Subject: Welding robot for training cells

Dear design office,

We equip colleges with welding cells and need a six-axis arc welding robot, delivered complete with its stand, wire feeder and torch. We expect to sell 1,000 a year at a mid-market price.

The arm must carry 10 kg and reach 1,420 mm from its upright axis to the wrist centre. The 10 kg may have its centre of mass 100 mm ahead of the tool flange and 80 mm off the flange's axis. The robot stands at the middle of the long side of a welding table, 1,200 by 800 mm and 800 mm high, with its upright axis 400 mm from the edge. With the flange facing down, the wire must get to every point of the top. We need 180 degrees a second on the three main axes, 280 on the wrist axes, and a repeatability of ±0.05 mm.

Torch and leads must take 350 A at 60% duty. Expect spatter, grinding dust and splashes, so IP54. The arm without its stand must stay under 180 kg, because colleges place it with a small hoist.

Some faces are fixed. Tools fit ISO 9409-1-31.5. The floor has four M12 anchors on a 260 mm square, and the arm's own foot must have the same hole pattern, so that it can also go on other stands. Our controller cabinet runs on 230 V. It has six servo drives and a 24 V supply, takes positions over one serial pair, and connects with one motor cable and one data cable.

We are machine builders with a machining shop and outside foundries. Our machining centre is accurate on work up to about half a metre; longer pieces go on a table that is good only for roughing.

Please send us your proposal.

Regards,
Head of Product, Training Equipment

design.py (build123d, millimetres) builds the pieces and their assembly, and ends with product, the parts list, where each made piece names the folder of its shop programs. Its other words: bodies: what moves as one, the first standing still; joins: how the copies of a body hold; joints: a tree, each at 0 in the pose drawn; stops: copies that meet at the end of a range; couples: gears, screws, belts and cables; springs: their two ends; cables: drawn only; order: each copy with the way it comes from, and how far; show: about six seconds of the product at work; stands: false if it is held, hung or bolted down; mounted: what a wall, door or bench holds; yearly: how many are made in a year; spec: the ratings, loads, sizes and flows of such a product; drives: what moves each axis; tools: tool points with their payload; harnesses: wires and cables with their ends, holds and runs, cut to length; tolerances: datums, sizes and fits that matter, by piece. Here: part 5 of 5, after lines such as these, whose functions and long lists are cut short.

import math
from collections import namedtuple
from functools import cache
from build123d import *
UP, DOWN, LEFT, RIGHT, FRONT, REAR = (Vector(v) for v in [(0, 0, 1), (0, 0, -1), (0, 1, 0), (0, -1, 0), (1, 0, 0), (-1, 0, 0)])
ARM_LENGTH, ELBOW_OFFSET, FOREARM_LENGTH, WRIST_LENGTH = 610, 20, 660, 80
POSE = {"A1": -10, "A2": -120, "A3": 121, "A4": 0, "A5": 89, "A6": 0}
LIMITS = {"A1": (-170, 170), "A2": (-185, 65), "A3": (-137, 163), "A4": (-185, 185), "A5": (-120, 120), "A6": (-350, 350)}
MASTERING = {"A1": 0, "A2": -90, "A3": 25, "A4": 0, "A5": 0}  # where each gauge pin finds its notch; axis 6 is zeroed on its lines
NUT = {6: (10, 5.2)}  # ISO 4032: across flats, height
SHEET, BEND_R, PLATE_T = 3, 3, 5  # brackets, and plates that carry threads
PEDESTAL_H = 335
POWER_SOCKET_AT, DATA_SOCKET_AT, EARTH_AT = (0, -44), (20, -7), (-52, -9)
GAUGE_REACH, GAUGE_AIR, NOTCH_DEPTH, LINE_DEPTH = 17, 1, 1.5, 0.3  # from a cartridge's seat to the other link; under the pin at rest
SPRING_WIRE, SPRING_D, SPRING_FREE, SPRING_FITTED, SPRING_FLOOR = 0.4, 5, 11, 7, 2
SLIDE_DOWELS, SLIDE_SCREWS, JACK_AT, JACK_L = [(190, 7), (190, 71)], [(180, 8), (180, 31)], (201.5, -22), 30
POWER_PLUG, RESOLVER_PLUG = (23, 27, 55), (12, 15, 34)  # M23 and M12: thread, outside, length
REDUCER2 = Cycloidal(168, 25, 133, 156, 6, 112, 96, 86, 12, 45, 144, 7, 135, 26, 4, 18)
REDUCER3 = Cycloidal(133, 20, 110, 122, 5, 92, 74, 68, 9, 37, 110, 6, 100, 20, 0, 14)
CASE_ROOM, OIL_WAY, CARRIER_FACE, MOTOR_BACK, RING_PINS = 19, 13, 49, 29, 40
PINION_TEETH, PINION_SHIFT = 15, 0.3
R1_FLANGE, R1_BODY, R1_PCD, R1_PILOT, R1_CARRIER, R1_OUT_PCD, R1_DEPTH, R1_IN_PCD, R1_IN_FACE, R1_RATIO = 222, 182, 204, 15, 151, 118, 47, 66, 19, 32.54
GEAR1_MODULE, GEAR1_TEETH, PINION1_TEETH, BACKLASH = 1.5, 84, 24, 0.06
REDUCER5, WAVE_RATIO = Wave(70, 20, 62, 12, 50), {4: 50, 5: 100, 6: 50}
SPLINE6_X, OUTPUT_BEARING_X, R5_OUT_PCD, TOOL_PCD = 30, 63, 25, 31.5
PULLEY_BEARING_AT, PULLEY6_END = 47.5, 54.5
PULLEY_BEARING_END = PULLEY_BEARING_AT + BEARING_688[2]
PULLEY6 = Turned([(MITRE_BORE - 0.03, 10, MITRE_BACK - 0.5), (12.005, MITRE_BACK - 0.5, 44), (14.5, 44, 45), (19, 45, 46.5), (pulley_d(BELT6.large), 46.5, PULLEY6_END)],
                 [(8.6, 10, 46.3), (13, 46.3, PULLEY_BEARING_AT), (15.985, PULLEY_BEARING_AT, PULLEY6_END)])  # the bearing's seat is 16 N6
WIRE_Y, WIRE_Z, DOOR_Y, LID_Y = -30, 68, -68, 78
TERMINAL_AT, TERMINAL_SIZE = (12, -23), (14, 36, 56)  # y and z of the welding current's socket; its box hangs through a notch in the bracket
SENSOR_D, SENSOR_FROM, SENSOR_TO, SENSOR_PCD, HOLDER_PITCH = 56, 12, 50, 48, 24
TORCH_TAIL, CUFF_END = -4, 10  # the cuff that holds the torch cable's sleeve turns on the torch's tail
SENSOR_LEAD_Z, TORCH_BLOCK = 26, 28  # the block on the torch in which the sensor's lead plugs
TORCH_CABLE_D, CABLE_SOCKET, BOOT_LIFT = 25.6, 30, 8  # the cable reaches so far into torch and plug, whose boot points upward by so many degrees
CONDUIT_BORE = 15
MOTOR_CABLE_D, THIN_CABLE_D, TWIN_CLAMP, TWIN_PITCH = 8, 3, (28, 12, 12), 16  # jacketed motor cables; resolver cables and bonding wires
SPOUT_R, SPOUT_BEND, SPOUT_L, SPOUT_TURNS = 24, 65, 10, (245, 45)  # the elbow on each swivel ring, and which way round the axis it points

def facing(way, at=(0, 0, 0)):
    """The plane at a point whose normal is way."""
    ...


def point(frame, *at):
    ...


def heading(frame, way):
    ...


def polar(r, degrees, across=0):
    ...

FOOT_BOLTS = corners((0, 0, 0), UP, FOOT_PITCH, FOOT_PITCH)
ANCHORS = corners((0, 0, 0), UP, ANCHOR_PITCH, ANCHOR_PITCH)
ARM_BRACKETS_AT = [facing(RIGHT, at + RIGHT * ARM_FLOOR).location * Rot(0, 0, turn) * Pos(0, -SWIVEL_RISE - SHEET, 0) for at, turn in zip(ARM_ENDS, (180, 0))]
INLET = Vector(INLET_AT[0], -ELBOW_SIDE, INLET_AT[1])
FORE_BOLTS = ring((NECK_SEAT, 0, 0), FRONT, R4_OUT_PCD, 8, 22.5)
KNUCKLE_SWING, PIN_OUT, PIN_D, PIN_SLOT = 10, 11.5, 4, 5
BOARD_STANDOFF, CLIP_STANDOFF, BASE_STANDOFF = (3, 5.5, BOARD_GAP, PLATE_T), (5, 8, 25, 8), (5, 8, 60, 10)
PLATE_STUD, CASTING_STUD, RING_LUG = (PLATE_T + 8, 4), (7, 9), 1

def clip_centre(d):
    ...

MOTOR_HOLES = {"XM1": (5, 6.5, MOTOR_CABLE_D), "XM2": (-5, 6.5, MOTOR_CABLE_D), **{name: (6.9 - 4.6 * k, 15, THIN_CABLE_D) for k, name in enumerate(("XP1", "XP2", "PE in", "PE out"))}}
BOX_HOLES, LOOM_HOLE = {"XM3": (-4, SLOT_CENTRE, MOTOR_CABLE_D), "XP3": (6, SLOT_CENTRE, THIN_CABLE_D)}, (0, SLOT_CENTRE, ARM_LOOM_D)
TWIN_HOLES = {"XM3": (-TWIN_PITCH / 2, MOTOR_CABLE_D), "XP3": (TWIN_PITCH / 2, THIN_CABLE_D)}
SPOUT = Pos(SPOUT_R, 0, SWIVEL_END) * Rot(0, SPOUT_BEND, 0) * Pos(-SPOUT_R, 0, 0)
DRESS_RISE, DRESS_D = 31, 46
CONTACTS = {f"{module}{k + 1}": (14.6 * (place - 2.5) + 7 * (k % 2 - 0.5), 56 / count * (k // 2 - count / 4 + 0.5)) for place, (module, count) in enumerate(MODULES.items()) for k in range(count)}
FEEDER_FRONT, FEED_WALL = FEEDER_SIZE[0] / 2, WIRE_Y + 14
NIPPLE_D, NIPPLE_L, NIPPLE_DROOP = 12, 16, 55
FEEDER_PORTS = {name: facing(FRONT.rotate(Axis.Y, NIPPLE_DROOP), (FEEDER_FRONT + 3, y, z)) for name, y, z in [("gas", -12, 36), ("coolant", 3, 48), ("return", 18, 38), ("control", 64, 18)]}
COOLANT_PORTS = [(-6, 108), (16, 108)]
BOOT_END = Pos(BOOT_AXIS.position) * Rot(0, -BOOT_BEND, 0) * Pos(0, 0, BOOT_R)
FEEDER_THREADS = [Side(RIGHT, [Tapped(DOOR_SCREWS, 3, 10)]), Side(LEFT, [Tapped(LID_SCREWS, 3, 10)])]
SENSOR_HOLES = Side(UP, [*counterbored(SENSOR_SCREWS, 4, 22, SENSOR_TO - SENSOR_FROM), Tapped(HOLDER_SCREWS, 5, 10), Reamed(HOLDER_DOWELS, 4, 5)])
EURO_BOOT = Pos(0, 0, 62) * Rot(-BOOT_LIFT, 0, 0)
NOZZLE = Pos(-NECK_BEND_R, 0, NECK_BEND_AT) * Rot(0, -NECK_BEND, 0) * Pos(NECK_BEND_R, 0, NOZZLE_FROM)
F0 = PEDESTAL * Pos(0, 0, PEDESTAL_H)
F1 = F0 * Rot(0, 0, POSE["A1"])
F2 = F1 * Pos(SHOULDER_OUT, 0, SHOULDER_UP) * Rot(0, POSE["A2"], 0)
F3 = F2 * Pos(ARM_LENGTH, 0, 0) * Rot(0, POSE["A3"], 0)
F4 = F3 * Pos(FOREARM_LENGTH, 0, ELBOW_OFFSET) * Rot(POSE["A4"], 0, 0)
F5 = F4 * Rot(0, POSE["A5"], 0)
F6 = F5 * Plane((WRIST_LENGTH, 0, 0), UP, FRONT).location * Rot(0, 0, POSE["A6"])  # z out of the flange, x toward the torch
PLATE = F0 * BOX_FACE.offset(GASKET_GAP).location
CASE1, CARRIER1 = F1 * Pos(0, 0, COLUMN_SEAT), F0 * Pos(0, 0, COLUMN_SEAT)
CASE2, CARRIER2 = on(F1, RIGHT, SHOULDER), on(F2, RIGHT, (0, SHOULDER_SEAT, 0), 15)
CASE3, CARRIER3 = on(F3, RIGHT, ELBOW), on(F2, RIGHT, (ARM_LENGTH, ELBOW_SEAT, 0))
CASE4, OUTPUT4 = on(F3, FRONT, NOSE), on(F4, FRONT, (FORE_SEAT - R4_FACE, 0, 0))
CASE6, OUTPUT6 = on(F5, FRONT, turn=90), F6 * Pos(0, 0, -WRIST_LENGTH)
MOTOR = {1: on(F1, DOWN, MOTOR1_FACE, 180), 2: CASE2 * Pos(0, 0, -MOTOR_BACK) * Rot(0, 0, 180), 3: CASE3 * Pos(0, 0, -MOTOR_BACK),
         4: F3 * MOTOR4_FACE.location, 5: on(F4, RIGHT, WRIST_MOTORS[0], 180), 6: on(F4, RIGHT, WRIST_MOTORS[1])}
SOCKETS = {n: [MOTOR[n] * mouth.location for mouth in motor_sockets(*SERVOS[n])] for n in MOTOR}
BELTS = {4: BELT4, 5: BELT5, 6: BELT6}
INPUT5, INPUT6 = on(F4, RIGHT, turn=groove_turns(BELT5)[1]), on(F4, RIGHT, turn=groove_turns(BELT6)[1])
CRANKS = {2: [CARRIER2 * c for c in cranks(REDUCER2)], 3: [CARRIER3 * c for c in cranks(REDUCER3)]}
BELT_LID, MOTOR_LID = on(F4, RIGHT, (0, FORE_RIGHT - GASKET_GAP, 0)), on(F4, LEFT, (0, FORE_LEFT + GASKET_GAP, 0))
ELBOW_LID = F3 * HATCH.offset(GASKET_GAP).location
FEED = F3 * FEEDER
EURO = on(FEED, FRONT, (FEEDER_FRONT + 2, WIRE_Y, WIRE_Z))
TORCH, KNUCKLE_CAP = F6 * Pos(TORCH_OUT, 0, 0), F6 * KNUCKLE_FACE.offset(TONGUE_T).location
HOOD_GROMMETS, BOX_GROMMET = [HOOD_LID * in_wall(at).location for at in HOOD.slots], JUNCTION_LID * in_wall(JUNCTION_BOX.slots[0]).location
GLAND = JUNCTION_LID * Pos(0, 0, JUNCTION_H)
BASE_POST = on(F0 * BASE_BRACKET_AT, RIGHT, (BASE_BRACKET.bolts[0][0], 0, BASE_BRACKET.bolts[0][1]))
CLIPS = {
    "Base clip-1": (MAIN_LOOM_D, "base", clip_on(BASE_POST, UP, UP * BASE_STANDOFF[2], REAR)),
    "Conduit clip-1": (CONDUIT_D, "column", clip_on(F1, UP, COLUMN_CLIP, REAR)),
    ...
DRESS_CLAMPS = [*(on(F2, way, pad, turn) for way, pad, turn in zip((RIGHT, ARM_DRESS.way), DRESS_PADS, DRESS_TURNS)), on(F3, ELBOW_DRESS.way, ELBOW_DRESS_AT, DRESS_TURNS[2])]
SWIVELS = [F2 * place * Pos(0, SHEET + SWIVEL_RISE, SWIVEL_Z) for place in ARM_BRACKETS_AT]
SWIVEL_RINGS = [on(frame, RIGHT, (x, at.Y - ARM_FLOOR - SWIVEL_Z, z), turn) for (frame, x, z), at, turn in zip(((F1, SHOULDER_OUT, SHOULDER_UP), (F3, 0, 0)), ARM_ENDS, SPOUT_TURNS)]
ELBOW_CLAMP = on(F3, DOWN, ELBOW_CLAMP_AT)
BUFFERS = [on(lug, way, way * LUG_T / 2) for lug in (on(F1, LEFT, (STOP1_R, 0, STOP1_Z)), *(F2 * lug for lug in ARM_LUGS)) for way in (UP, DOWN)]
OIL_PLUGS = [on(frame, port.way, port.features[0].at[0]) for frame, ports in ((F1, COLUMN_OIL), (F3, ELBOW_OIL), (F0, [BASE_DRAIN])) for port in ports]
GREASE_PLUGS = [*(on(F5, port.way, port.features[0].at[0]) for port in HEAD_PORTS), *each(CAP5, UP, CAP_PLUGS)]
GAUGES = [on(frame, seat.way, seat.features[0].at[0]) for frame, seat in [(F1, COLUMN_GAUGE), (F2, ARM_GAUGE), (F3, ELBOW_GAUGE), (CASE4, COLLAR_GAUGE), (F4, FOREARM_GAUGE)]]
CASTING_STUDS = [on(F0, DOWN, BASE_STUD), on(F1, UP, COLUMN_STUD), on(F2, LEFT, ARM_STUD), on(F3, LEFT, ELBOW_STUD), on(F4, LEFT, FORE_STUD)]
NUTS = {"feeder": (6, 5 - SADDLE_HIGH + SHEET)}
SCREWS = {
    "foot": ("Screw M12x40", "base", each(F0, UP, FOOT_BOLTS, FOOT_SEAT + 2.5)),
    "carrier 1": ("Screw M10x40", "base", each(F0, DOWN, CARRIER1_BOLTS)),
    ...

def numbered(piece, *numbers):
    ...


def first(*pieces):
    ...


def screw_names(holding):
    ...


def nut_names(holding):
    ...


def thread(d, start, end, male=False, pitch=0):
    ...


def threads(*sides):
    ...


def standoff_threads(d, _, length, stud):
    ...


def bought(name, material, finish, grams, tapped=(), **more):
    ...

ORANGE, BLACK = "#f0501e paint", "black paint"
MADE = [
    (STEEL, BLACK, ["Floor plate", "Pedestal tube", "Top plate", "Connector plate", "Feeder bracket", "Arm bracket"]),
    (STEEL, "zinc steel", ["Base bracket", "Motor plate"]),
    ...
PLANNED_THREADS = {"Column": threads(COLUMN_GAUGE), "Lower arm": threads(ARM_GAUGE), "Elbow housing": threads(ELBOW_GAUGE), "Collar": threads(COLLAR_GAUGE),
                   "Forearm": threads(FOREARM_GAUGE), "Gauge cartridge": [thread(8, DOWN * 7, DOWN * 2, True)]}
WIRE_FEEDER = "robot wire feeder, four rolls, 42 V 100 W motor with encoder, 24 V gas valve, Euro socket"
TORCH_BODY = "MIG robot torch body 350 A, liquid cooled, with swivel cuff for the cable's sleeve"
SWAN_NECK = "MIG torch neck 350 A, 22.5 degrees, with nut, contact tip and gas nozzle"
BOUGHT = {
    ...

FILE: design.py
    "Power socket": bought("heavy-duty modular connector, bulkhead housing size 24 B with flange gasket; crimp modules: three of 4 x 40 A 830 V, two of 8 x 16 A 500 V, one of 12 x 10 A for the 24 V brakes",
                           "aluminium", "grey paint", 390),
    "Data socket": bought("M23 signal socket with square flange and gasket, 6 pins", "brass", "nickel", 45),
    "Power plug": bought("M23 motor plug, 6 pins, 630 V 28 A, with sealing gland for cable 6 to 10", "zinc", "nickel", 115, [thread(POWER_PLUG[0], (0, 0, 0), DOWN * 8, pitch=1)]),
    "Resolver plug": bought("M12 signal plug, 8 pins, screened", "zinc", "nickel", 22, [thread(12, (0, 0, 0), DOWN * 8, pitch=1)]),
    "Earth stud": bought("earth stud M5 with hexagon collar", "brass", "brass", 5, [thread(5, (0, 0, 0), DOWN * PLATE_STUD[0], True), thread(5, UP * PLATE_STUD[1], UP * (PLATE_STUD[1] + 8), True)]),
    "Bonding stud": bought("earth stud M5 with tall hexagon collar", "brass", "brass", 7, [thread(5, (0, 0, 0), DOWN * CASTING_STUD[0], True), thread(5, UP * CASTING_STUD[1], UP * (CASTING_STUD[1] + 8), True)]),
    **{f"Nut M{d}": {"bought": f"ISO4032 M{d}"} for d in NUT},
    "Flange nut": bought("serrated flange nut M5, class 8, zinc plated, DIN 6923", "steel", "zinc steel", 1.8, [thread(5, (0, 0, 0), UP * 5)]),
    "Board standoff": bought("brass spacer bolt M3 x 10, male and female", "brass", "brass", 2, standoff_threads(*BOARD_STANDOFF)),
    "Clip standoff": bought("brass spacer bolt M5 x 25, male and female", "brass", "brass", 11, standoff_threads(*CLIP_STANDOFF)),
    "Base standoff": bought("brass spacer bolt M5 x 60, male and female", "brass", "brass", 27, standoff_threads(*BASE_STANDOFF)),
    "Anchor": bought("floor anchor M12 with nut and washer", "steel", "zinc steel", 60),
    "Foot washer": {"bought": "ISO7089 M12"},
    "Forearm washer": {"bought": "ISO7089 M5"},
    "Bracket washer": {"bought": "ISO7089 M5"},
    "Shaft washer": bought("large washer 3.2 x 12 x 0.8", "steel", "zinc steel", 0.7),
    "Foot dowel": {"bought": "ISO2338 10x24"},
    "Flange dowel": {"bought": "ISO2338 5x14"},
    "Holder dowel": {"bought": "ISO2338 4x10"},
    "Knuckle dowel": {"bought": "ISO2338 4x12"},
    "Bracket dowel": {"bought": "ISO2338 5x12"},
    "Cup dowel": {"bought": "ISO2338 3x8"},
    "Jack screw": {"bought": f"ISO4026 M5x{JACK_L}"},
    "Key": bought("parallel key DIN6885 A 3 x 3 x 6, steel C45", "steel", "steel", 0.4),
    "Feeder case": bought(WIRE_FEEDER, "PA6-GF30", "black plastic", 1350, [thread(38, (FEEDER_FRONT + 2, WIRE_Y, WIRE_Z), (FEEDER_FRONT + 14, WIRE_Y, WIRE_Z), True, 2), *threads(*FEEDER_THREADS)]),
    "Feeder door": bought(WIRE_FEEDER, "PC", "clear", 130),
    "Feed drive": bought(WIRE_FEEDER, "steel", "steel", 2300),
    "Feeder lid": bought(WIRE_FEEDER, "PA6-GF30", "black plastic", 140),
    "Euro plug": bought("Euro central plug of the torch cable", "PA6", "black plastic", 220, [thread(38, (0, 0, 0), UP * 12, pitch=2)]),
    "Collision sensor": bought("torch collision sensor 58, spring-centred, with break contact", "aluminium", "dark grey paint", 330, threads(SENSOR_HOLES)),
    "Torch body": bought(TORCH_BODY, "PA6-GF30", "black plastic", 330, [thread(30, UP * 93, UP * 110, True, 1.5)]),
    "Torch cuff": bought(TORCH_BODY, "acetal (POM)", "black plastic", 10),
    "Torch neck": bought(SWAN_NECK, "copper", "black plastic", 260, [thread(30, UP * 93, UP * 110, pitch=1.5), *(thread(d, point(NOZZLE, UP * 10), NOZZLE.position, d > 8, 1) for d in (14, 8))]),
    "Gas nozzle": bought(SWAN_NECK, "copper", "copper", 42, [thread(14, (0, 0, 0), UP * 12, pitch=1)]),
    "Contact tip": bought(SWAN_NECK, "copper", "copper", 20, [thread(8, UP * 2, UP * 10, True, 1)]),
    **{piece: {"bought": ("ISO7380 {}" if piece.startswith("Button") else "ISO4762 {} 12.9").format(piece.split()[-1])} for piece, _, _ in SCREWS.values()},
}
BOUGHT[SCREWS["case 2"][0]]["finish"] = ORANGE  # painted over with the reducer's flange

MOTOR_PARTS = {  # stator, brake, resolver, rotor
    1: first("Main motor stator", "Main motor brake", "Motor 1 resolver", "Main motor rotor"),
    2: ["Main motor stator-2", "Main motor brake-2", "Motor 2 resolver-1", "Main motor rotor-2"],
    3: first("Motor 3 stator", "Motor 3 brake", "Motor 3 resolver", "Motor 3 rotor"),
    **{k + 3: [f"Wrist motor stator-{k}", f"Wrist motor brake-{k}", f"Wrist motor resolver-{k}" if k < 3 else "Motor 6 resolver-1", f"Wrist motor rotor-{k}"] for k in (1, 2, 3)},
}
ON_ROTOR = {1: ["Short pinion-1"], 2: ["Long pinion-1"], 3: ["Long pinion-2"], **{n: [f"Motor pulley {belt.small}-1", f"Shaft washer-{n}"] for n, belt in BELTS.items()}}
FEEDER_PARTS = first("Feeder case", "Feeder door", "Feeder lid", "Feed drive")
NECK_PARTS = first("Torch neck", "Gas nozzle", "Contact tip")
FOREARM_WASHERS = numbered("Forearm washer", *range(1, len(FORE_BOLTS) + 1))
GAUGED = [("column", "Base-1"), ("lower arm", "Column-1"), ("elbow", "Lower arm-1"), ("elbow", "Forearm-1"), ("forearm", "Wrist head-1")]  # what carries each gauge, and its notch
BODIES = {  # the conduit, stiff in torsion, makes each swivel ring turn with the link that grips its other end
    "base": ["Base-1"],
    "column": [*first("Column", "Reducer 1 case", "Reducer 2 case", "Column seal", "Cable hood", "Cable hood gasket", "Hood grommet", "Loom grommet", "Conduit clip", "Swivel ring", "O-ring 179", "O-ring 141"),
               *MOTOR_PARTS[1][:3], *MOTOR_PARTS[2][:3], *(name for piece in ("Power plug", "Resolver plug", "Buffer", "O-ring 92") for name in numbered(piece, 1, 2)), *numbered("Oil plug", 1, 2, 3, 4)],
    "lower arm": [*first("Lower arm", "Reducer 2 carrier", "Reducer 3 carrier", "Arm clip"), *(name for piece in ("Arm bracket", "Swivel holder", "Dress clamp", "O-ring 50") for name in numbered(piece, 1, 2)),
                  *numbered("Buffer", 3, 4), *numbered("Elbow buffer", 1, 2)],
    "elbow": [*first("Elbow housing", "Reducer 3 case", "Junction box", "Junction box gasket", "Box grommet", "Twin clamp", "Conduit gland", "Elbow cover", "Elbow cover gasket", "Motor bracket", "Jack screw",
                     "Belt 4", "Reducer 4 housing", "Collar", "Collar bearing outer", "Collar seal", "Clip standoff", "Wrist clip", "Feeder bracket", "Euro plug", "O-ring 67", "O-ring 107"),
              *MOTOR_PARTS[3][:3], *MOTOR_PARTS[4][:3], *FEEDER_PARTS, *numbered("Feeder pad", 1, 2, 3, 4), *numbered("Oil plug", 5, 6), *numbered("Bracket dowel", 1, 2), *numbered("Bracket washer", 1, 2),
              "Power plug-3", "Resolver plug-3", "Dress clamp-3", "Swivel ring-2"],
    "forearm": [*first("Forearm", "Reducer 4 output", "Collar bearing inner", "Seal sleeve", "Forearm cable tube", "Root plug", "Belt cover", "Belt cover gasket", "Motor cover", "Motor cover gasket", "Belt 5",
                       "Belt 6", "Reducer 5 housing", "Wrist cap", "O-ring 53", "Cheek bearing outer", "Snap ring"), *numbered("Motor plate", 1, 2), *MOTOR_PARTS[5][:3], *MOTOR_PARTS[6][:3],
                *FOREARM_WASHERS, *numbered("Grease plug", 3, 4), "Clip standoff-2", "Wrist clip-2"],
    "wrist": [*first("Wrist head", "Reducer 5 output", "O-ring 38", "Generator bearing outer", "Trunnion", "O-ring 30", "Cheek bearing inner", "Nose snap ring", "Reducer 6 housing", "Nose housing", "Nose seal",
                     "Bearing cap", "Flange bearing outer", "Outer shim"), *(name for piece in ("Trunnion bearing outer", "Nose bearing outer", "O-ring 46", "Grease plug") for name in numbered(piece, 1, 2))],
    "flange": [*first("Tool flange", "Flange bearing inner", "Seal race", "Reducer 6 output", "Cup washer", "Flange dowel", "Insulating flange", "Collision sensor", "Torch arm", "Knuckle dowel", "Knuckle disc"),
               "Inner shim-1", *numbered("Cup dowel", 1, 2), *numbered("Holder dowel", 1, 2, 3, 4)],
    "torch": [*first("Torch clamp", "Torch body"), *NECK_PARTS],
    "cuff": ["Torch cuff-1"],
    "centre gear": first("Centre gear", "Reducer 1 input"),
    **{f"crank {n}{letter}": [f"Reducer {n} crank gear-{k + 1}"] for n in (2, 3) for k, letter in enumerate("abc")},
    "input 4": first("Reducer 4 input", "Roll pulley"),
    "input 5": [*first("Cross shaft", "Reducer 5 generator", "Key", "Bend pulley", "Pulley bearing inner", "Generator bearing inner"), *numbered("Shaft clip", 1, 2), *numbered("Shaft washer", 1, 2)],
    "pulley 6": [*first("Pulley shaft", "Mitre gear", "Pulley bearing outer", "Pulley snap ring"), *numbered("Trunnion bearing inner", 1, 2)],
    "input 6": [*first("Bevel shaft", "Reducer 6 generator"), "Mitre gear-2", "Shaft washer-3", *numbered("Nose bearing inner", 1, 2)],
    **{f"rotor {n}": [MOTOR_PARTS[n][3], *ON_ROTOR[n]] for n in MOTOR},
}
for n, body in enumerate(("base", "column", "lower arm", "elbow", "forearm"), 1):
    BODIES[body] += [f"Bonding stud-{n}", f"Flange nut-{n}"]
for n, (body, _) in enumerate(GAUGED, 1):
    BODIES[body] += [f"Gauge cartridge-{n}", f"Gauge spring-{n}"]
    BODIES[f"gauge {n}"] = [f"Gauge pin-{n}", f"Gauge clip-{n}"]
for holding, (_, body, _) in SCREWS.items():
    BODIES[body] += screw_names(holding) + (nut_names(holding) if holding in NUTS else [])


def hinge(name, carrier, body, frame, way=UP):
    joint = {"name": name, "type": "hinge", "on": carrier, "moves": body, "at": frame.position, "axis": heading(frame, way)}
    return {**joint, "range": [limit - POSE[name] for limit in LIMITS[name]]} if name in LIMITS else joint


JOINTS = [  # within these ranges the torch can reach column and pedestal; the controller keeps it off them
    hinge("A1", "base", "column", CASE1), hinge("A2", "column", "lower arm", CASE2, DOWN), hinge("A3", "lower arm", "elbow", CASE3, DOWN),
    hinge("A4", "elbow", "forearm", CASE4), {**hinge("A5", "forearm", "wrist", F5, LEFT), "after": {"A6": -40}},  # the torch turns aside to pass the forearm
    hinge("A6", "wrist", "flange", F6),
    {**hinge("knuckle", "flange", "torch", KNUCKLE_CAP), "range": [-KNUCKLE_SWING, KNUCKLE_SWING], "holds_by": first("Knuckle disc", "Torch clamp")},
    {**hinge("cuff", "torch", "cuff", TORCH), "range": list(LIMITS["A6"])},  # it follows axis 6 to and fro
    hinge("centre gear", "column", "centre gear", CASE1),
    *(hinge(f"crank {n}{letter}", "lower arm", f"crank {n}{letter}", place, DOWN) for n in (2, 3) for letter, place in zip("abc", CRANKS[n])),
    hinge("input 4", "elbow", "input 4", CASE4), hinge("input 5", "forearm", "input 5", F5, LEFT),
    hinge("pulley 6", "wrist", "pulley 6", F5, LEFT), hinge("input 6", "wrist", "input 6", CASE6 * Pos(0, 0, SPLINE6_X)),
    *(hinge(f"rotor {n}", carrier, f"rotor {n}", MOTOR[n], UP if n == 4 else DOWN) for n, carrier in zip(MOTOR, ["column", "column", "elbow", "elbow", "forearm", "forearm"])),
    *({"name": f"gauge {n}", "type": "slide", "on": body, "moves": f"gauge {n}", "at": place.position, "axis": heading(place, DOWN), "range": [0, GAUGE_AIR + NOTCH_DEPTH],
       "after": {f"A{n}": MASTERING[f"A{n}"] - POSE[f"A{n}"]}} for n, (place, (body, _)) in enumerate(zip(GAUGES, GAUGED), 1)),  # the probe pushes the pin into its notch
]
STOPS = [stop for n, (_, notched) in enumerate(GAUGED, 1) for stop in ({"joint": f"gauge {n}", "at": 0, "between": [f"Gauge clip-{n}", f"Gauge cartridge-{n}"]},
                                                                     {"joint": f"gauge {n}", "at": GAUGE_AIR + NOTCH_DEPTH, "between": [f"Gauge pin-{n}", notched]})]
STOPS += [{"joint": "knuckle", "at": side * KNUCKLE_SWING, "between": first("Knuckle dowel", "Torch clamp")} for side in (-1, 1)]
SPRINGS = [{"copy": f"Gauge spring-{n}", "from": [body, point(place, UP * SPRING_FLOOR)], "to": [f"gauge {n}", point(place, UP * (SPRING_FLOOR + SPRING_FITTED))]}
           for n, (place, (body, _)) in enumerate(zip(GAUGES, GAUGED), 1)]


def couple(follower, driver, ratio, between, **more):
    return {"follows": follower, "drive": driver, "ratio": ratio, "between": between, **more}


COUPLES = [
    couple("centre gear", "A1", -R1_RATIO, first("Reducer 1 input", "Reducer 1 carrier"), unit=True),
    couple("rotor 1", "centre gear", -GEAR1_TEETH / PINION1_TEETH, first("Short pinion", "Centre gear")),
    *(couple(f"crank {n}{letter}", f"A{n}", way * RING_PINS, [f"Reducer {n} crank gear-{k + 1}", f"Reducer {n} {output}-1"], unit=True)
      for n, way, output in ((2, -1, "carrier"), (3, 1, "case")) for k, letter in enumerate("abc")),
    *(couple(f"rotor {n}", f"crank {n}a", -size.teeth / PINION_TEETH - 1 / RING_PINS, [ON_ROTOR[n][0], f"Reducer {n} crank gear-1"], planet=True) for n, size in ((2, REDUCER2), (3, REDUCER3))),
    couple("input 4", "A4", -WAVE_RATIO[4], first("Reducer 4 input", "Reducer 4 output"), unit=True),
    couple("input 5", "A5", -WAVE_RATIO[5], first("Reducer 5 generator", "Reducer 5 output"), unit=True),
    couple("input 6", "A6", -WAVE_RATIO[6], first("Reducer 6 generator", "Reducer 6 output"), unit=True),
    couple("pulley 6", "input 6", 1, numbered("Mitre gear", 1, 2)),
    *(couple(f"rotor {n}", driver, BELTS[n].large / BELTS[n].small, [ON_ROTOR[n][0], f"{pulley}-1"], belt=f"Belt {n}-1")
      for n, driver, pulley in ((4, "input 4", "Roll pulley"), (5, "input 5", "Bend pulley"), (6, "pulley 6", "Pulley shaft"))),
]

JOINS = [
    ["Pedestal tube-1", "Floor plate-1", "weld"], ["Top plate-1", "Pedestal tube-1", "weld"],  # MAG fillet welds all round, which close the tube
    *([a, b, "press"] for a, b in [
        ("Foot dowel-1", "Top plate-1"), ("Foot dowel-2", "Top plate-1"), ("Flange dowel-1", "Tool flange-1"), ("Knuckle dowel-1", "Torch arm-1"),
        *((f"{pin} dowel-{k}", seat) for pin, pair, seat in [("Cup", (1, 2), "Tool flange-1"), ("Bracket", (1, 2), "Elbow housing-1"), ("Holder", (1, 2), "Insulating flange-1"),
                                                             ("Holder", (3, 4), "Collision sensor-1")] for k in pair),
        ("Column seal-1", "Column-1"), ("Collar seal-1", "Collar-1"), ("Nose seal-1", "Nose housing-1"), ("Seal sleeve-1", "Forearm-1"), ("Seal race-1", "Tool flange-1"),
        ("Forearm cable tube-1", "Forearm-1"), ("Root plug-1", "Forearm-1"), ("Flange bearing inner-1", "Tool flange-1"),
        ("Pulley bearing inner-1", "Cross shaft-1"), ("Generator bearing inner-1", "Cross shaft-1"),
        ("Collar bearing inner-1", "Forearm-1"), ("Cheek bearing inner-1", "Trunnion-1"), ("Pulley bearing outer-1", "Pulley shaft-1"),
        *((f"{bearing}-{k}", seat) for k in (1, 2) for bearing, seat in [("Trunnion bearing inner", "Pulley shaft-1"), ("Nose bearing inner", "Bevel shaft-1")])]),
    ["Mitre gear-1", "Pulley shaft-1", "glue"], ["Mitre gear-2", "Bevel shaft-1", "glue"],  # retaining compound; flats carry the torque, and the teeth thrust each gear onto its bearing
    ["Torch body-1", "Torch clamp-1", "clamp"],
]


# ---------------------------------------------------------------- order of assembly
def start(*names):
    return {"put": list(names)}


def put(names, frame, way, travel):
    return {"put": [names] if isinstance(names, str) else names, "from": heading(frame, way), "travel": travel}


def bolt(holding, travel=0):
    piece, _, places = SCREWS[holding]
    return put(screw_names(holding), places[0], UP, travel or int(piece.split("x")[1]) + 3)


def bolt_through(holding):
    return [bolt(holding), *([put(nut_names(holding), SCREWS[holding][2][0], DOWN, 8)] if holding in NUTS else [])]


def group(name, *steps):
    return {"group": name, "steps": list(steps)}


def clipped(name, travel=20):
    return put(name, CLIPS[name][2], UP, travel), bolt(name, travel)


def bearing(name, k=1):
    return [f"{name} bearing inner-{k}", f"{name} bearing outer-{k}"]


def geared_motor(n, seal, travel):
    return (group(f"motor {n}", start(*MOTOR_PARTS[n]), put(seal, MOTOR[n], UP, 40), put(ON_ROTOR[n], MOTOR[n], UP, 40), bolt(f"pinion {n}")),
            put(f"@motor {n}", MOTOR[n], DOWN, travel), bolt(f"motor {n}"))


def belted_motor(n, carrier):
    return group(f"motor {n}", start(*MOTOR_PARTS[n]), put(carrier, MOTOR[n], UP, 60), bolt(f"motor {n}"), *(put(name, MOTOR[n], UP, 30) for name in ON_ROTOR[n]), bolt(f"motor pulley {n}"))


def cycloidal(n, seal):
    return (group(f"reducer {n}", start(f"Reducer {n} case-1", f"Reducer {n} carrier-1", *numbered(f"Reducer {n} crank gear", 1, 2, 3)),
                  put(seal, F2, LEFT, 20), put(f"O-ring 50-{n - 1}", F2, RIGHT, 10)), put(f"@reducer {n}", F2, RIGHT, 150), bolt(f"case {n}"))


def lidded(name, place):
    return put(f"{name} gasket-1", place, UP, 30), put(f"{name}-1", place, UP, 30), bolt(name.lower())


def gauged(n, place):
    return (group(f"gauge {n}", start(f"Gauge cartridge-{n}"), put(f"Gauge spring-{n}", place, UP, 12), put(f"Gauge pin-{n}", place, UP, 30), put(f"Gauge clip-{n}", place, REAR, 8)),
            put(f"@gauge {n}", place, UP, 20 if n > 1 else 230))


ARM_ORDER = [
    start("Base-1"),
    group("reducer 1", start(*first("Reducer 1 case", "Reducer 1 carrier", "Reducer 1 input")), put("O-ring 98-1", F0, DOWN, 10), put("O-ring 179-1", F0, UP, 20),
          put("Centre gear-1", F0, UP, 20), bolt("centre gear")),
    put("@reducer 1", F0, UP, 60), bolt("carrier 1"), put("O-ring 45-1", F0, DOWN, 240), put("Base cable tube-1", F0, DOWN, 360), bolt("cable tube"),
    put("Bonding stud-1", F0, DOWN, 240), bolt("earth boss"),
    group("column", start("Column-1"), put("Column seal-1", F1, DOWN, 50), put("Bonding stud-2", F1, UP, 15)), put("@column", F1, UP, 90), bolt("column"), *geared_motor(1, "O-ring 92-1", 70),
    *cycloidal(2, "O-ring 141-1"), *geared_motor(2, "O-ring 92-2", 200),
    put("Lower arm-1", F2, RIGHT, 140), bolt("carrier 2"), put("Bonding stud-3", F2, LEFT, 80),
    group("reducer 4", start(*first("Reducer 4 housing", "Reducer 4 output", "Reducer 4 input")), put("Roll pulley-1", CASE4, DOWN, 15), bolt("pulley 4")),
    group("collar", start("Collar-1"), put("Collar seal-1", F3, FRONT, 25)),
    belted_motor(4, "Motor bracket-1"),
    group("elbow", start("Elbow housing-1"), *cycloidal(3, "O-ring 107-1"), *geared_motor(3, "O-ring 67-1", 160),
          put("@reducer 4", F3, FRONT, 60), put("@collar", F3, FRONT, 30), bolt("collar"), put("Clip standoff-1", F3, LEFT, 100),
          put("Bonding stud-4", F3, LEFT, 100), put(numbered("Bracket dowel", 1, 2), F3, LEFT, 100),
          {"put": ["@motor 4"], "path": [heading(F3, LEFT) * 6, heading(F3, REAR) * 11, heading(F3, LEFT) * 100]}, {"put": ["Belt 4-1"], "in_place": "threaded"},
          put("Jack screw-1", F3, DOWN, 35), put(numbered("Bracket washer", 1, 2), F3, LEFT, 90), bolt("motor bracket")),
    put("@elbow", F3, LEFT, 60), bolt("carrier 3"),
    group("forearm", start("Forearm-1"), put(bearing("Collar"), F4, REAR, 50), put("Seal sleeve-1", F4, REAR, 40), put("Forearm cable tube-1", F4, REAR, 20)),
    put("@forearm", F4, FRONT, 130), put(FOREARM_WASHERS, F4, FRONT, 20), bolt("forearm"),
    put("Root plug-1", F4, FRONT, 130), group("head", start("Wrist head-1"), put("O-ring 38-1", F4, LEFT, 10)), put("@head", F4, FRONT, 110),
    put(first("Reducer 5 housing", "Reducer 5 output", "Reducer 5 generator"), F4, LEFT, 50), bolt("head"),
    group("bevel shaft", start("Bevel shaft-1"), put(bearing("Nose", 2), F5, REAR, 25), put(bearing("Nose"), F5, REAR, 20)), put("@bevel shaft", F5, FRONT, 40), put("Nose snap ring-1", F5, FRONT, 20),
    {"put": ["Mitre gear-2"], "path": [heading(F5, REAR) * 9, heading(F5, RIGHT) * 70]},  # through the trunnion's bore
    group("pulley shaft", start("Pulley shaft-1"), group("cross shaft", start("Cross shaft-1"), put(bearing("Pulley"), F4, LEFT, 120), put("Shaft clip-1", INPUT5, REAR, 15)),
          put("@cross shaft", F4, RIGHT, 115),  # the small bearing is pressed in by its outer ring, before the bend pulley covers it
          put("Pulley snap ring-1", F4, RIGHT, 15), put(bearing("Trunnion", 2), F4, LEFT, 105)),
    group("trunnion", start("Trunnion-1"), put(bearing("Cheek"), F4, LEFT, 30), put("@pulley shaft", F4, RIGHT, 105), put(bearing("Trunnion"), F4, LEFT, 90), put("Mitre gear-1", F4, LEFT, 85),
          put("O-ring 30-1", F4, LEFT, 90), put("Shaft clip-2", INPUT5, REAR, 15), put(bearing("Generator"), F4, LEFT, 40)),
    put("@trunnion", F4, RIGHT, 115), bolt("trunnion"), put("Snap ring-1", F4, RIGHT, 25),
    put("Key-1", INPUT5, FRONT, 10), put("Bend pulley-1", F4, RIGHT, 15), put("Shaft washer-1", F4, RIGHT, 10), bolt("pulley 5"),
    put("Shaft washer-2", F4, LEFT, 15), bolt("generator 5"), group("cap", start("Wrist cap-1"), put("O-ring 53-1", F4, RIGHT, 10)), put("@cap", F4, LEFT, 20), bolt("reducer 5"),
    put("Reducer 6 generator-1", F5, FRONT, 20), put("Shaft washer-3", F5, FRONT, 10), bolt("generator 6"), put("O-ring 46-1", F5, FRONT, 20), put("Reducer 6 housing-1", F5, FRONT, 20),
    group("nose housing", start("Nose housing-1"), put("Nose seal-1", F5, FRONT, 10), put("O-ring 46-2", F5, REAR, 10)),
    group("nose", start("Bearing cap-1"), put(bearing("Flange"), F6, DOWN, 15), put("Tool flange-1", F6, UP, 25), put("Inner shim-1", F6, DOWN, 15), put("Seal race-1", F6, DOWN, 15),
          put(numbered("Cup dowel", 1, 2), F6, DOWN, 10), put("Flange dowel-1", F6, UP, 25), put("Outer shim-1", F6, DOWN, 15),
          put("@nose housing", F6, DOWN, 15), put("Reducer 6 output-1", F6, DOWN, 30), put("Cup washer-1", F6, DOWN, 30), bolt("tool flange", 40)),
    put("@nose", F5, FRONT, 30), bolt("reducer 6"),
    belted_motor(5, "Motor plate-1"), put("@motor 5", F4, RIGHT, 140), belted_motor(6, "Motor plate-2"), put("@motor 6", F4, RIGHT, 140), {"put": ["Belt 6-1"], "in_place": "threaded"},
    {"put": ["Belt 5-1"], "in_place": "threaded"}, bolt("motor plates"), put("Clip standoff-2", F4, LEFT, 110), put("Bonding stud-5", F4, LEFT, 110),
    put("Cable hood gasket-1", F1, UP, 30), put("Junction box gasket-1", F3, RIGHT, 30), put("Box grommet-1", F3, RIGHT, 30), put("Junction box-1", F3, RIGHT, 45),
    # Both cable sets are drawn in here; the split gland, the grommets and the clips then close round them.
    bolt("junction box"), put("Conduit gland-1", F3, RIGHT, 15), put(first("Hood grommet", "Loom grommet"), F1, UP, 30), put("Cable hood-1", F1, UP, 35), bolt("cable hood", 200),
    *(put(f"Flange nut-{k}", stud, UP, 60 if k == 3 else 15) for k, stud in enumerate(CASTING_STUDS, 1)),
    *clipped("Wrist clip-1"), *clipped("Wrist clip-2"), *clipped("Arm clip-1", 70), *clipped("Conduit clip-1"), put("Twin clamp-1", F3, DOWN, 15), bolt("twin clamp"),
    *(step for k, place in enumerate(SWIVELS, 1) for step in (group(f"arm bracket {k}", start(f"Arm bracket-{k}"), put([f"Swivel holder-{k}", f"Swivel ring-{k}"], place, LEFT, 20), bolt(f"swivel {k}")),
                                                              put(f"@arm bracket {k}", F2, RIGHT, 110))),
    *({"put": screw_names("arm brackets")[2 * k:2 * k + 2], "path": [heading(F2 * place, way) * travel for way, travel in ((UP, 20), (LEFT, 6), (UP, 90))]}
      for k, place in enumerate(ARM_BRACKETS_AT)),  # past the swivel holder
    group("base bracket", start("Base bracket-1"), put("Base standoff-1", BASE_POST, UP, 15), put("Flange nut-8", BASE_POST, DOWN, 10), *clipped("Base clip-1")),
    put("@base bracket", F0, DOWN, 240), bolt("base bracket"),
    *lidded("Elbow cover", ELBOW_LID), *(put(f"{piece}-{n}", SOCKETS[n][k], UP, 12) for n in (1, 2, 3) for k, piece in enumerate(("Power plug", "Resolver plug"))),
    group("connector plate", start("Connector plate-1"), put("Power socket-1", PLATE, UP, 25), bolt("power socket"), put("Data socket-1", PLATE, UP, 20), bolt("data socket"),
          put("Earth stud-1", PLATE, DOWN, 20), put("Flange nut-6", PLATE, DOWN, 10), put("Flange nut-7", PLATE, UP, 10),
          put(numbered("Board standoff", 1, 2, 3, 4), PLATE, DOWN, 15), put("Resolver board-1", PLATE, DOWN, 15), bolt("board")),
    put("Connector gasket-1", PLATE, UP, 10), put("@connector plate", PLATE, UP, 45), bolt("connector plate"),
    *lidded("Belt cover", BELT_LID), *lidded("Motor cover", MOTOR_LID),
    *(put(f"{piece}-{k + 1}", place, UP, 12) for piece, places in (("Buffer", BUFFERS[:4]), ("Elbow buffer", BUFFERS[4:]), ("Oil plug", OIL_PLUGS), ("Grease plug", GREASE_PLUGS), ("Dress clamp", DRESS_CLAMPS))
      for k, place in enumerate(places)),
    *(step for n, place in enumerate(GAUGES, 1) for step in gauged(n, place)),
    put("O-ring 230-1", F0, DOWN, 10),  # grease holds it in its groove until the arm stands
]

ORDER = [
    start("Floor plate-1"), put("Pedestal tube-1", F0, UP, 30), put("Top plate-1", F0, UP, 30), put(numbered("Foot dowel", 1, 2), F0, UP, 20),
    *({"put": [f"Anchor-{k + 1}"], "path": [UP * 30, heading(F0, at) * 100]} for k, at in enumerate(ANCHORS)),
    group("arm", *ARM_ORDER), put("@arm", F0, UP, 30),
    *({"put": [name], "path": [UP * 45, heading(F0, at) * 100]} for names in (numbered("Foot washer", 1, 2, 3, 4), screw_names("foot")) for name, at in zip(names, FOOT_BOLTS)),
    put("Feeder bracket-1", FEED, UP, 20), bolt("feeder bracket"), put(numbered("Feeder pad", 1, 2, 3, 4), FEED, UP, 10),
    put(FEEDER_PARTS, FEED, UP, 20), *bolt_through("feeder"), bolt("feeder door"), bolt("feeder lid"), put("Euro plug-1", EURO, UP, 25),
    put("Insulating flange-1", F6, UP, 20), bolt("insulator"), put(numbered("Holder dowel", 1, 2), F6, UP, 10), put("Collision sensor-1", F6, UP, 15), bolt("sensor"),
    put(numbered("Holder dowel", 3, 4), F6, UP, 10), put("Torch arm-1", F6, UP, 15), bolt("torch arm"),
    put("Knuckle dowel-1", F6, LEFT, 15), put("Torch clamp-1", F6, LEFT, 40), put("Knuckle disc-1", F6, LEFT, 15), bolt("knuckle"),
    put(first("Torch body", "Torch cuff"), F6, DOWN, 70), bolt("torch clamp"), put(NECK_PARTS, F6, UP, 30),
]

# ---------------------------------------------------------------- wiring
# Rails, all from the cabinet, whose stop circuit cuts the drives and drops the brakes:
#   six three-phase drives on a 325 V link, by the power socket: 9 A (peak 27) to motors 1 and 2, 5.5 A (17) to motor 3, 1.6 A (5) to motors 4 to 6
#   24 V, 3 A for the six brakes, each on its own output and pair of the power socket
#   24 V, 0.5 A by the data socket to the resolver board, which makes 5 V, 3.3 V and the resolvers' excitation
# Earth: a conductor of 4 mm2 runs from the socket's frame contact, which makes first and breaks last, from stud to stud of base, column, lower arm, elbow and forearm.
# Outside the castings the leads of motors 1 to 3 are jacketed: each jacket begins behind its grommet and ends in the gland of its plug.
# Each resolver has a screened cable to the board, J1 to J6, whose posts earth the screens; the angles go back on the RS-485 pair of J7.
# Through axes 1 and 4 the wires lie loose, each twisting by itself: over 290 and 320 mm of the axis, under 600 degrees a metre on cables of 3 mm.
# At axes 2 and 3 they twist inside the lower arm, over 240 and 435 mm from the swivel rings to the clip.
# The welding source feeds the hose pack: 350 A at 60% duty for the arc, 42 V, 2.5 A for the feed motor, 24 V for gas valve, encoder and collision sensor.
DATA_NETS = ["+24V", "GND", "RS485_A", "RS485_B"]
MOTOR_WIRES = {1: (16, 22, 9, 0.7), 2: (16, 22, 9, 0.7), 3: (18, 22, 5.5, 0.5), 4: (24, 24, 1.6, 0.3), 5: (24, 24, 1.6, 0.3), 6: (24, 24, 1.6, 0.3)}  # AWG and amps of phases and brake


def resolver_nets(axis):
    return [*(f"{winding}{axis}_{lead}" for winding in ("EXC", "SIN", "COS") for lead in "PN"), "SHIELD"]


def end(frame, at=(0, 0, 0), out=UP, **words):
    return {"at": point(frame, at), "out": heading(frame, out), "row": heading(frame, facing(out).x_dir), **words}


def hold(frame, at, along=FRONT, **words):
    return {"at": point(frame, at), "along": heading(frame, along), **words}


def led(frame, *points):
    return [point(frame, p) for p in points]


def covered(cover, *via):
    return {"via": via, "cover": cover}


def motor_ends(n):
    if n > 3:
        plugs = [end(socket, by=by) for socket, by in zip(SOCKETS[n], ("Micro-Fit 2x3", "JST GH 7"))]
    else:
        plugs = [end(socket, UP * size[2], by=by, drawn=f"{piece}-{n}", after=f"{piece}-{n}")
                 for socket, size, by, piece in zip(SOCKETS[n], (POWER_PLUG, RESOLVER_PLUG), ("M23 6", "M12 8"), ("Power plug", "Resolver plug"))]
        plugs[0]["fitted_in_place"] = n == 3  # its crimped contacts pass the junction box's gland thread, its shell does not
    return {f"{name}{n}": {"on": MOTOR_PARTS[n][2], "keyed": "by length and number", **words} for name, words in zip(("XM", "XP"), plugs)}


def earth_lug(k, out, lift=0):
    """On the k-th bonding stud, over so many other lugs."""
    stud = CASTING_STUDS[k - 1]
    return end(stud, UP * (CASTING_STUD[1] + lift * RING_LUG), out, on=f"Bonding stud-{k}", by="ring M5", row=heading(stud, UP))


def grommet_holds(name, place, holes, **words):
    return {f"{cable} grommet": hold(place, (x, y, -2), UP, by=name, **words) for cable, (x, y, _) in holes.items()}


def jacket_end(place, hole, body):
    return {"at": point(place, *hole[:2], -11), "along": heading(place, UP), "by": "strip", "body": body}


def power_contacts(n):
    """Where the phases, the earth and the brake of a motor leave the power socket."""
    module, before = ("abcdde"[n - 1], 4 * (n == 5))
    return [*(f"X30 {'main' if n < 4 else 'wrist'}.{module}{before + k}" for k in (1, 2, 3, 4)), f"X30 brakes.f{2 * n - 1}", f"X30 brakes.f{2 * n}"]


def modules(letters, amps):
    pins = {name: Vector(*POWER_SOCKET_AT, PLATE_T - 12) + at for name, at in CONTACTS.items() if name[0] in letters}
    return end(PLATE, sum(pins.values(), Vector()) / len(pins), DOWN, on="Power socket-1", by="ferrule", amps=amps,  # crimp contacts that latch in their modules
               pins={name: point(PLATE, at) for name, at in pins.items()})


def six_pins(plug, before=0):
    return [f"{plug}.{before + k}" for k in range(1, 7)]


def motor_cores(n):
    phase, brake_size, amps, brake_amps = MOTOR_WIRES[n]
    return [(f"U{n}", phase, "brown", amps), (f"V{n}", phase, "black", amps), (f"W{n}", phase, "grey", amps), ("PE", phase, "green-yellow", 0),
            (f"BRAKE{n}", brake_size, "red", brake_amps), ("BRAKE_0V", brake_size, "white", brake_amps)]


def motor_wires(n, sources, targets):
    return [[name, a, b, f"AWG{size} PTFE flex 600 V {colour}", load] for a, b, (name, size, colour, load) in zip(sources, targets, motor_cores(n))]


def motor_cable(n):
    return {"kind": "robot servo cable 600 V, PUR jacket over PTFE cores, 4 x AWG{} and 2 x AWG{}".format(*MOTOR_WIRES[n][:2]), "d": MOTOR_CABLE_D, "from": f"jacket {n}", "to": f"XM{n}",
            "cores": [[name, str(pin), str(pin), f"{colour} AWG{size}", load] for pin, (name, size, colour, load) in enumerate(motor_cores(n), 1)]}


def bond(source, target):
    return ["PE", f"{source}.1", f"{target}.1", "4 mm2 PTFE flex 600 V green-yellow"]


def resolver_cable(n, source, target, skipped=(0, 0)):
    colours = ("white", "brown", "yellow", "blue", "red", "black", "grey")  # the last is the screen's sleeved drain wire
    return {"kind": "7x0.08 screened robot torsion cable, three pairs and drain", "d": 3, "from": source, "to": target,
            "cores": [[name, *(str(pin + before) for before in skipped), colour, 0.04 * (pin < 3)] for pin, (name, colour) in enumerate(zip(resolver_nets(n), colours), 1)]}


def wrist_pairs(out, mates=""):
    """The plug pairs under the elbow cover at which the wrist's wiring parts from the arm's; the arm's contacts are latched into their housings behind the gland."""
    return {name: end(F3, at, out, on="Elbow housing-1", by=by, **({"mates": f"{mates}.{name}"} if mates else {"fitted_in_place": True}))
            for name, by, at in (("XM56", "Micro-Fit 2x6", (122, 32, -10)), ("XP56", "Micro-Fit 2x7", (122, 17, -22)))}


def clip_holds(*pieces):
    return {name: hold(place, clip_centre(d), by=name, after=name) for name, (d, _, place) in CLIPS.items() if name[:-2] in pieces}


CONDUIT = f"conduit {CONDUIT_BORE}"
ARC_LEAD, HOSE = {"kind": "robot welding cable 35 mm2", "d": 12, "amps": 90.4}, {"kind": "black PU hose 10x6.5", "d": 10}  # three leads share the welding current, so that the pack bends
TAILS = {"gas": (HOSE, 114), "coolant": (HOSE, 133), "return": (HOSE, 145), "control": ({"kind": "12x0.5 robot cable", "d": 12}, 185)}  # kind, length
# The torch cable's members lie loose in its sleeve, so that each twists by itself. The coolant flows out along four copper braids and back along four, which share the arc's current.
TORCH_MEMBERS, MEMBER_D = [*["liquid-cooled robot torsion cable, braid of 4 mm2"] * 8, "robot torsion cable with steel liner for the welding wire", *["black PU hose 6x4"] * 2, "4x0.34 robot cable"], 6
CABLE_GRIP = CABLE_SOCKET - 7
HARNESSES = [
    {"name": "Arm cable set", "after": "Junction box-1",
     "ends": {"X30 main": modules("abc", 40), "X30 wrist": modules("de", 16), "X30 brakes": modules("f", 10),
              "X30 frame": end(PLATE * Pos(POWER_SOCKET_AT), (-50, 0, PLATE_T - 12), DOWN, on="Power socket-1", by="ferrule"),
              "PE": end(PLATE, (*EARTH_AT, -PLATE_STUD[1]), FRONT, on="Earth stud-1", by="ring M5", row=heading(PLATE, DOWN)),
              "X30 bond": end(PLATE * Pos(POWER_SOCKET_AT), (50, 0, PLATE_T - 12), DOWN, on="Power socket-1", by="ferrule"),
              "PE base in": earth_lug(1, LEFT), "PE base out": earth_lug(1, FRONT, 1), "PE column in": earth_lug(2, LEFT), "PE column out": earth_lug(2, (-0.6, 0.8, 0), 1),
              "PE arm in": earth_lug(3, (0.8, -0.6, 0)), "PE arm out": earth_lug(3, (-0.9, -0.4, 0), 1), "PE elbow in": earth_lug(4, FRONT),
              **{f"jacket {n}": jacket_end(HOOD_GROMMETS[0], MOTOR_HOLES[f"XM{n}"], "column") for n in (1, 2)}, "jacket 3": jacket_end(BOX_GROMMET, BOX_HOLES["XM3"], "elbow"),
              **{f"J{n}": {"board": "Resolver board-1", "ref": f"J{n}", "keyed": "by length and number"} for n in MOTOR},
              **{name: words for n in (1, 2, 3, 4) for name, words in motor_ends(n).items()}, **wrist_pairs(FRONT)},
     "holds": {**clip_holds("Base clip", "Conduit clip", "Arm clip"), "Conduit gland-1": hold(GLAND, UP * 10, UP, by="Conduit gland-1", after="Conduit gland-1"),
               **{f"Swivel ring-{k}": hold(place, (0, 0, 0), UP, by=f"Swivel ring-{k}", after=f"Swivel ring-{k}") for k, place in enumerate(SWIVELS, 1)},
               **{f"spout {k}": hold(place * SPOUT, UP * (SPOUT_L - 4), UP, by=f"Swivel ring-{k}", after=f"Swivel ring-{k}") for k, place in enumerate(SWIVEL_RINGS, 1)},
               **grommet_holds("Hood grommet-1", HOOD_GROMMETS[0], MOTOR_HOLES, after="Hood grommet-1"), **grommet_holds("Box grommet-1", BOX_GROMMET, BOX_HOLES),
               **{f"{cable} clamp": hold(ELBOW_CLAMP, (x, 0, TWIN_CLAMP[2] / 2), LEFT, by="Twin clamp-1", after="Twin clamp-1") for cable, (x, _) in TWIN_HOLES.items()},
               "base fork": hold(F0, (-66, 0, 60), (-0.4, 0, 1)), "column fork": hold(F1, (0, 0, 340), UP), "motor 4 fork": hold(F3, (156, -8, 0), LEFT)},
     "runs": [*(["base fork", length, f"X30 {name}"] for name, length in (("main", 150), ("wrist", 150), ("brakes", 158))), ["X30 frame", 85, "PE"],
              *([f"J{n}", 185, *led(F0, (-112, 54 - 15 * n, 150), (-84, 18 - 5 * n, 105)), "base fork"] for n in MOTOR),
              ["base fork", 165, "X30 bond"], ["base fork", 200, *led(F0, (-66, 20, 130), (-66, 20, 190)), "PE base in"], ["base fork", 215, *led(F0, (-55, 30, 125), (-20, 55, 180)), "PE base out"],
              ["base fork", 120, *led(F0, (-30, 0, 11)), "Base clip-1", 297, "column fork"],
              ["column fork", 48, "jacket 1", 9, "XM1 grommet", 180, *led(F1, (-20, 90, 360), (-65, 95, 366), (-92, 70, 392)), "XM1"],
              ["column fork", 48, "jacket 2", 9, "XM2 grommet", 120, *led(F1, (20, 100, 370)), "XM2"],
              ["column fork", 60, "XP1 grommet", 155, *led(F1, (-16, 88, 374), (-48, 92, 388), (-66, 70, 414)), "XP1"],
              ["column fork", 60, "XP2 grommet", 170, *led(F1, (14, 118, 376)), "XP2"],
              ["column fork", 60, "PE in grommet", 85, *led(F1, (6, 80, 374), (20, 92, 372)), "PE column in"],
              ["column fork", 60, "PE out grommet", 52, *led(F1, (10, 75, 370)), "PE column out"],
              covered("shrink", "column fork", 70, *led(F1, (0, -36, 364)), "Conduit clip-1"),
              covered(CONDUIT, "Conduit clip-1", 236, *led(F1, (20, -128, 366), (72, -162, 374), (124, -166, 402)), "spout 1"),
              *(covered("sleeve", f"spout {k}", 39, f"Swivel ring-{k}") for k in (1, 2)),
              covered("sleeve", "Swivel ring-1", 240, *led(F2, (12, -95, 0), (42, -88, 0), (90, -98, -4)), "Arm clip-1", 435, *led(F2, (320, -146, -4), (480, -144, 0), (565, -133, 0), (597, -139, 0)), "Swivel ring-2"),
              ["Arm clip-1", 90, *led(F2, (250, -132, -4), (262, -132, 16)), "PE arm in"], ["Arm clip-1", 85, *led(F2, (172, -128, -2), (175, -128, 20)), "PE arm out"],
              covered(CONDUIT, "spout 2", 260, *led(F3, (44, -212, 40), (108, -214, 50), (148, -176, 36)), "Conduit gland-1"),
              ["Conduit gland-1", 34, "jacket 3", 9, "XM3 grommet", 87, "XM3 clamp", 194, *led(F3, (138, 52, -32), (134, 78, 15)), "XM3"],
              ["Conduit gland-1", 40, "XP3 grommet", 87, "XP3 clamp", 224, *led(F3, (152, 52, -32), (134, 92, 20)), "XP3"],
              ["Conduit gland-1", 117, *led(F3, (INLET.X, -48, INLET.Z - 3), (153, -29, 15)), "motor 4 fork"], ["motor 4 fork", 90, *led(F3, (165, 8, -8), (168, -15, -4)), "PE elbow in"],
              ["motor 4 fork", 75, *led(F3, (138, 20, 18)), "XM4"], ["motor 4 fork", 92, *led(F3, (128, 18, 16)), "XP4"], ["motor 4 fork", 58, "XM56"], ["motor 4 fork", 50, "XP56"]],
     "wires": [*(wire for n in MOTOR for wire in motor_wires(n, power_contacts(n), six_pins(f"jacket {n}" if n < 4 else "XM4") if n < 5 else six_pins("XM56", 6 * (n - 5)))),
               ["PE", "X30 frame.1", "PE.1", "2.5 mm2 green-yellow"],
               bond("X30 bond", "PE base in"), bond("PE base out", "PE column in"), bond("PE column out", "PE arm in"), bond("PE arm out", "PE elbow in")],
     "cables": [*(motor_cable(n) for n in (1, 2, 3)), *(resolver_cable(n, f"J{n}", f"XP{n}") for n in (1, 2, 3, 4)), *(resolver_cable(n, f"J{n}", "XP56", (0, 7 * (n - 5))) for n in (5, 6))]},
    {"name": "Wrist cable set", "after": "Junction box-1",
     "ends": {**wrist_pairs(REAR, "Arm cable set"), **motor_ends(5), **motor_ends(6), "PE elbow out": earth_lug(4, (-0.8, 0.6, 0), 1), "PE forearm": earth_lug(5, (0.3, -1, 0))},
     "holds": clip_holds("Wrist clip"),
     "runs": [["XM56", 90, *led(F3, (76, 16, 5)), "Wrist clip-1"], ["XP56", 92, *led(F3, (76, 8, -2)), "Wrist clip-1"], ["Wrist clip-1", 331, *led(F3, (200, 0, ELBOW_OFFSET), (280, 0, ELBOW_OFFSET)), "Wrist clip-2"],
              ["PE elbow out", 85, *led(F3, (92, -18, -8), (76, -8, 6)), "Wrist clip-1"], ["Wrist clip-2", 55, *led(F4, (-204, -6, 6)), "PE forearm"],
              ["Wrist clip-2", 68, "XM5"], ["Wrist clip-2", 82, "XP5"],
              ["Wrist clip-2", 138, *led(F4, (-180, 24, 26)), "XM6"], ["Wrist clip-2", 146, *led(F4, (-180, 36, 26)), "XP6"]],
     "wires": [*(wire for n in (5, 6) for wire in motor_wires(n, six_pins("XM56", 6 * (n - 5)), six_pins(f"XM{n}"))), bond("PE elbow out", "PE forearm")],
     "cables": [resolver_cable(n, "XP56", f"XP{n}", (7 * (n - 5), 0)) for n in (5, 6)]},
    {"name": "Data lead", "after": "Resolver plug-3",
     "ends": {"X31": end(PLATE, (*DATA_SOCKET_AT, PLATE_T - 10), DOWN, on="Data socket-1", by="solder", pitch=3), "J7": {"board": "Resolver board-1", "ref": "J7"}},
     "runs": [covered("twisted", "X31", 120, *led(PLATE, (62, -32, -40), (62, 8, -48)), "J7")],
     "wires": [[name, f"X31.{pin}", f"J7.{pin}", f"AWG24 {colour}", amps] for pin, (name, colour, amps) in enumerate(zip(DATA_NETS, ("red", "black", "green", "yellow"), (0.5, 0.5, 0.05, 0.05)), 1)]},
    {"name": "Hose pack",
     "ends": {"source": end(F1, (180, -150, 30 - PEDESTAL_H), (0.6, -0.2, 0.75), by="open"),  # it goes on over the floor to the welding source
              "arc": end(FEED, (FEEDER_FRONT + TERMINAL_SIZE[0], *TERMINAL_AT), FRONT, on="Feeder case-1", by="mould"),
              **{name: end(FEED * port.location, UP * NIPPLE_L, on="Feeder case-1", by="fitting" if TAILS[name][0] is HOSE else "mould") for name, port in FEEDER_PORTS.items()}},
     "holds": {f"Dress clamp-{k}": hold(place, UP * DRESS_RISE, by=f"Dress clamp-{k}") for k, place in enumerate(DRESS_CLAMPS, 1)},
     "runs": [covered("sleeve", "source", 1200, *led(F1, (400, -230, -130), (480, -300, 80), (360, -280, 250), (200, -225, 410)), "Dress clamp-1", 351, *led(F2, (320, -202, -16)), "Dress clamp-2",
                      560, *led(F3, (52, -246, -44), (44, -282, 28), (100, -266, 88), (180, -190, 92), (222, -105, 94)), "Dress clamp-3"),
              covered("sleeve", "Dress clamp-3", 134, "arc"), *(["Dress clamp-3", length, name] for name, (_, length) in TAILS.items())],
     "cables": [*[{**ARC_LEAD, "from": "source", "to": "arc"}] * 3, *({**kind, "from": "source", "to": name} for name, (kind, _) in TAILS.items())]},
    # The ranges of the joints are the bare arm's; as on any robot with an outside torch cable, welding programs do not wind it round the forearm.
    {"name": "Torch cable",
     "ends": {"feeder": end(EURO * EURO_BOOT, on="Euro plug-1", by="mould"), "torch": end(TORCH, UP * (TORCH_TAIL + CABLE_SOCKET), DOWN, on="Torch body-1", by="mould")},
     "holds": {"boot": hold(EURO * EURO_BOOT, UP * CABLE_GRIP, UP, by="Euro plug-1"), "tail": hold(TORCH, UP * (TORCH_TAIL + CABLE_SOCKET - CABLE_GRIP), UP, by="Torch body-1")},
     "runs": [covered("sleeve", "feeder", CABLE_GRIP, "boot", 668, *led(F4, (-265, 55, 204), (-135, 48, 178), (-10, 28, 120), (85, 8, 45)), "tail", CABLE_GRIP, "torch")],
     "cables": [{"kind": kind, "d": MEMBER_D, "from": "feeder", "to": "torch"} for kind in TORCH_MEMBERS]},
    *({"name": f"Coolant tail {k}",
       "ends": {"feeder": end(FEED, (FEEDER_FRONT + 10, *at), FRONT, on="Feeder case-1", by="fitting"),
                "plug": end(EURO * EURO_BOOT, (*polar(16.5, turn), 22), (*polar(1, turn), -0.6), on="Euro plug-1", by="mould")},
       "runs": [covered("sleeve", "feeder", 88, "plug")],
       "cables": [{"kind": "black PU hose 6x4", "d": 6, "from": "feeder", "to": "plug"}]} for k, at, turn in zip((1, 2), COOLANT_PORTS, (80, 30))),
    {"name": "Sensor lead",
     "ends": {"sensor": end(F6, (SENSOR_D / 2 + 1, 0, SENSOR_LEAD_Z), FRONT, on="Collision sensor-1", by="lead"), "torch": end(TORCH, (-TORCH_BLOCK, 0, SENSOR_LEAD_Z + 10), REAR, on="Torch body-1", by="M8 3")},
     "runs": [["sensor", 58, "torch"]],
     "cables": [{"kind": "2x0.25 robot cable", "d": 3.5, "from": "sensor", "to": "torch", "cores": [["+24V", "1", "1", "brown", 0.02], ["COLLISION", "2", "3", "blue", 0.02]]}]},
]
# The welding wire slides to the feeder in a blue tube, from the spool behind the robot.
WIRE_TUBE = {"d": 8, "finish": "#2456b8 plastic", "through": [
    ["elbow", (FEED * BOOT_END).position, heading(FEED * BOOT_END, REAR)],
    ["lower arm", (-155, 290, 1295), (-0.1, 0, -1)], ["lower arm", (-172, 290, 1020), DOWN],
    ["column", (-95, 300, 725), (0.6, 0.4, -0.7)], ["base", (20, 470, 800), (0.1, 0.3, 1)], ["base", (160, 500, 1040), FRONT], ["base", (380, 500, 765), (0.2, 0, -1)],
    ["base", (430, 620, 4), LEFT]]}

product = {
    "name": "Six-axis arc welding robot",
    "yearly": 1000,
    "pieces": {**{name: {"folder": name.lower().replace(" ", "_"), "material": material, "finish": finish, **({"threads": PLANNED_THREADS[name]} if name in PLANNED_THREADS else {})}
                  for material, finish, names in MADE for name in names}, **BOUGHT},
    "bodies": BODIES,
    "joins": JOINS,
    "joints": JOINTS,
    "stops": STOPS,
    "springs": SPRINGS,
    "couples": COUPLES,
    "drives": [{"joint": f"A{n}", "by": MOTOR_PARTS[n][::3], "rated": rated, "peak": peak, "speed": speed, "brake": True, **({"with": "A5"} if n == 6 else {})}
               for n, rated, peak, speed in [(1, 490, 1225, 220), (2, 540, 1400, 210), (3, 245, 612, 270), (4, 22, 56, 381), (5, 25, 56, 311), (6, 16, 34, 492)]],
    "tools": [{"on": "Tool flange-1", "at": F6.position, "payload_kg": 10}],
    "order": ORDER,
    "harnesses": HARNESSES,
    "cables": [WIRE_TUBE],
    "show": [
        {"move": {"A1": 50, "A2": 30, "A3": -5, "A4": -40, "A5": -60, "A6": -80}, "seconds": 1},
        {"move": {"A1": 17, "A2": 43, "A3": -25, "A4": -8, "A5": -2, "A6": -26}, "seconds": 0.7},
        {"move": {"A1": 4, "A2": 57, "A3": -43, "A4": -12, "A5": 0, "A6": -39}, "seconds": 1, "steady": True},
        {"move": {"A1": 2, "A2": 57, "A3": -43, "A4": 13, "A5": -2, "A6": 45}, "seconds": 0.6},
        {"move": {"A1": -10, "A2": 41, "A3": -22, "A4": 10, "A5": -4, "A6": 33}, "seconds": 1, "steady": True},
        {"move": {"A1": -122, "A2": 30, "A3": -10, "A4": 0, "A5": -20, "A6": 0}, "seconds": 1.2},
        {"move": {"A1": 0, "A2": 0, "A3": 0, "A4": 0, "A5": 0, "A6": 0}, "seconds": 1.1},
    ],
    "tolerances": {"Pulley shaft": {"features": [{"at": UP * (PULLEY_BEARING_AT + PULLEY_BEARING_END) / 2, "d": PULLEY6.inside[-1][0], "size": "JS6", "ra": 0.8}]}},
    "stands": False,
    "mounted": ["Floor plate-1", *numbered("Anchor", 1, 2, 3, 4)],
    "spec": {"grams": 160000 + 41000 + 7000, "volts": 230, "ip": 54,
             "mates": [["Tool flange-1", "PCD 31.5"], ["Base-1", "holes 260"]]},
}
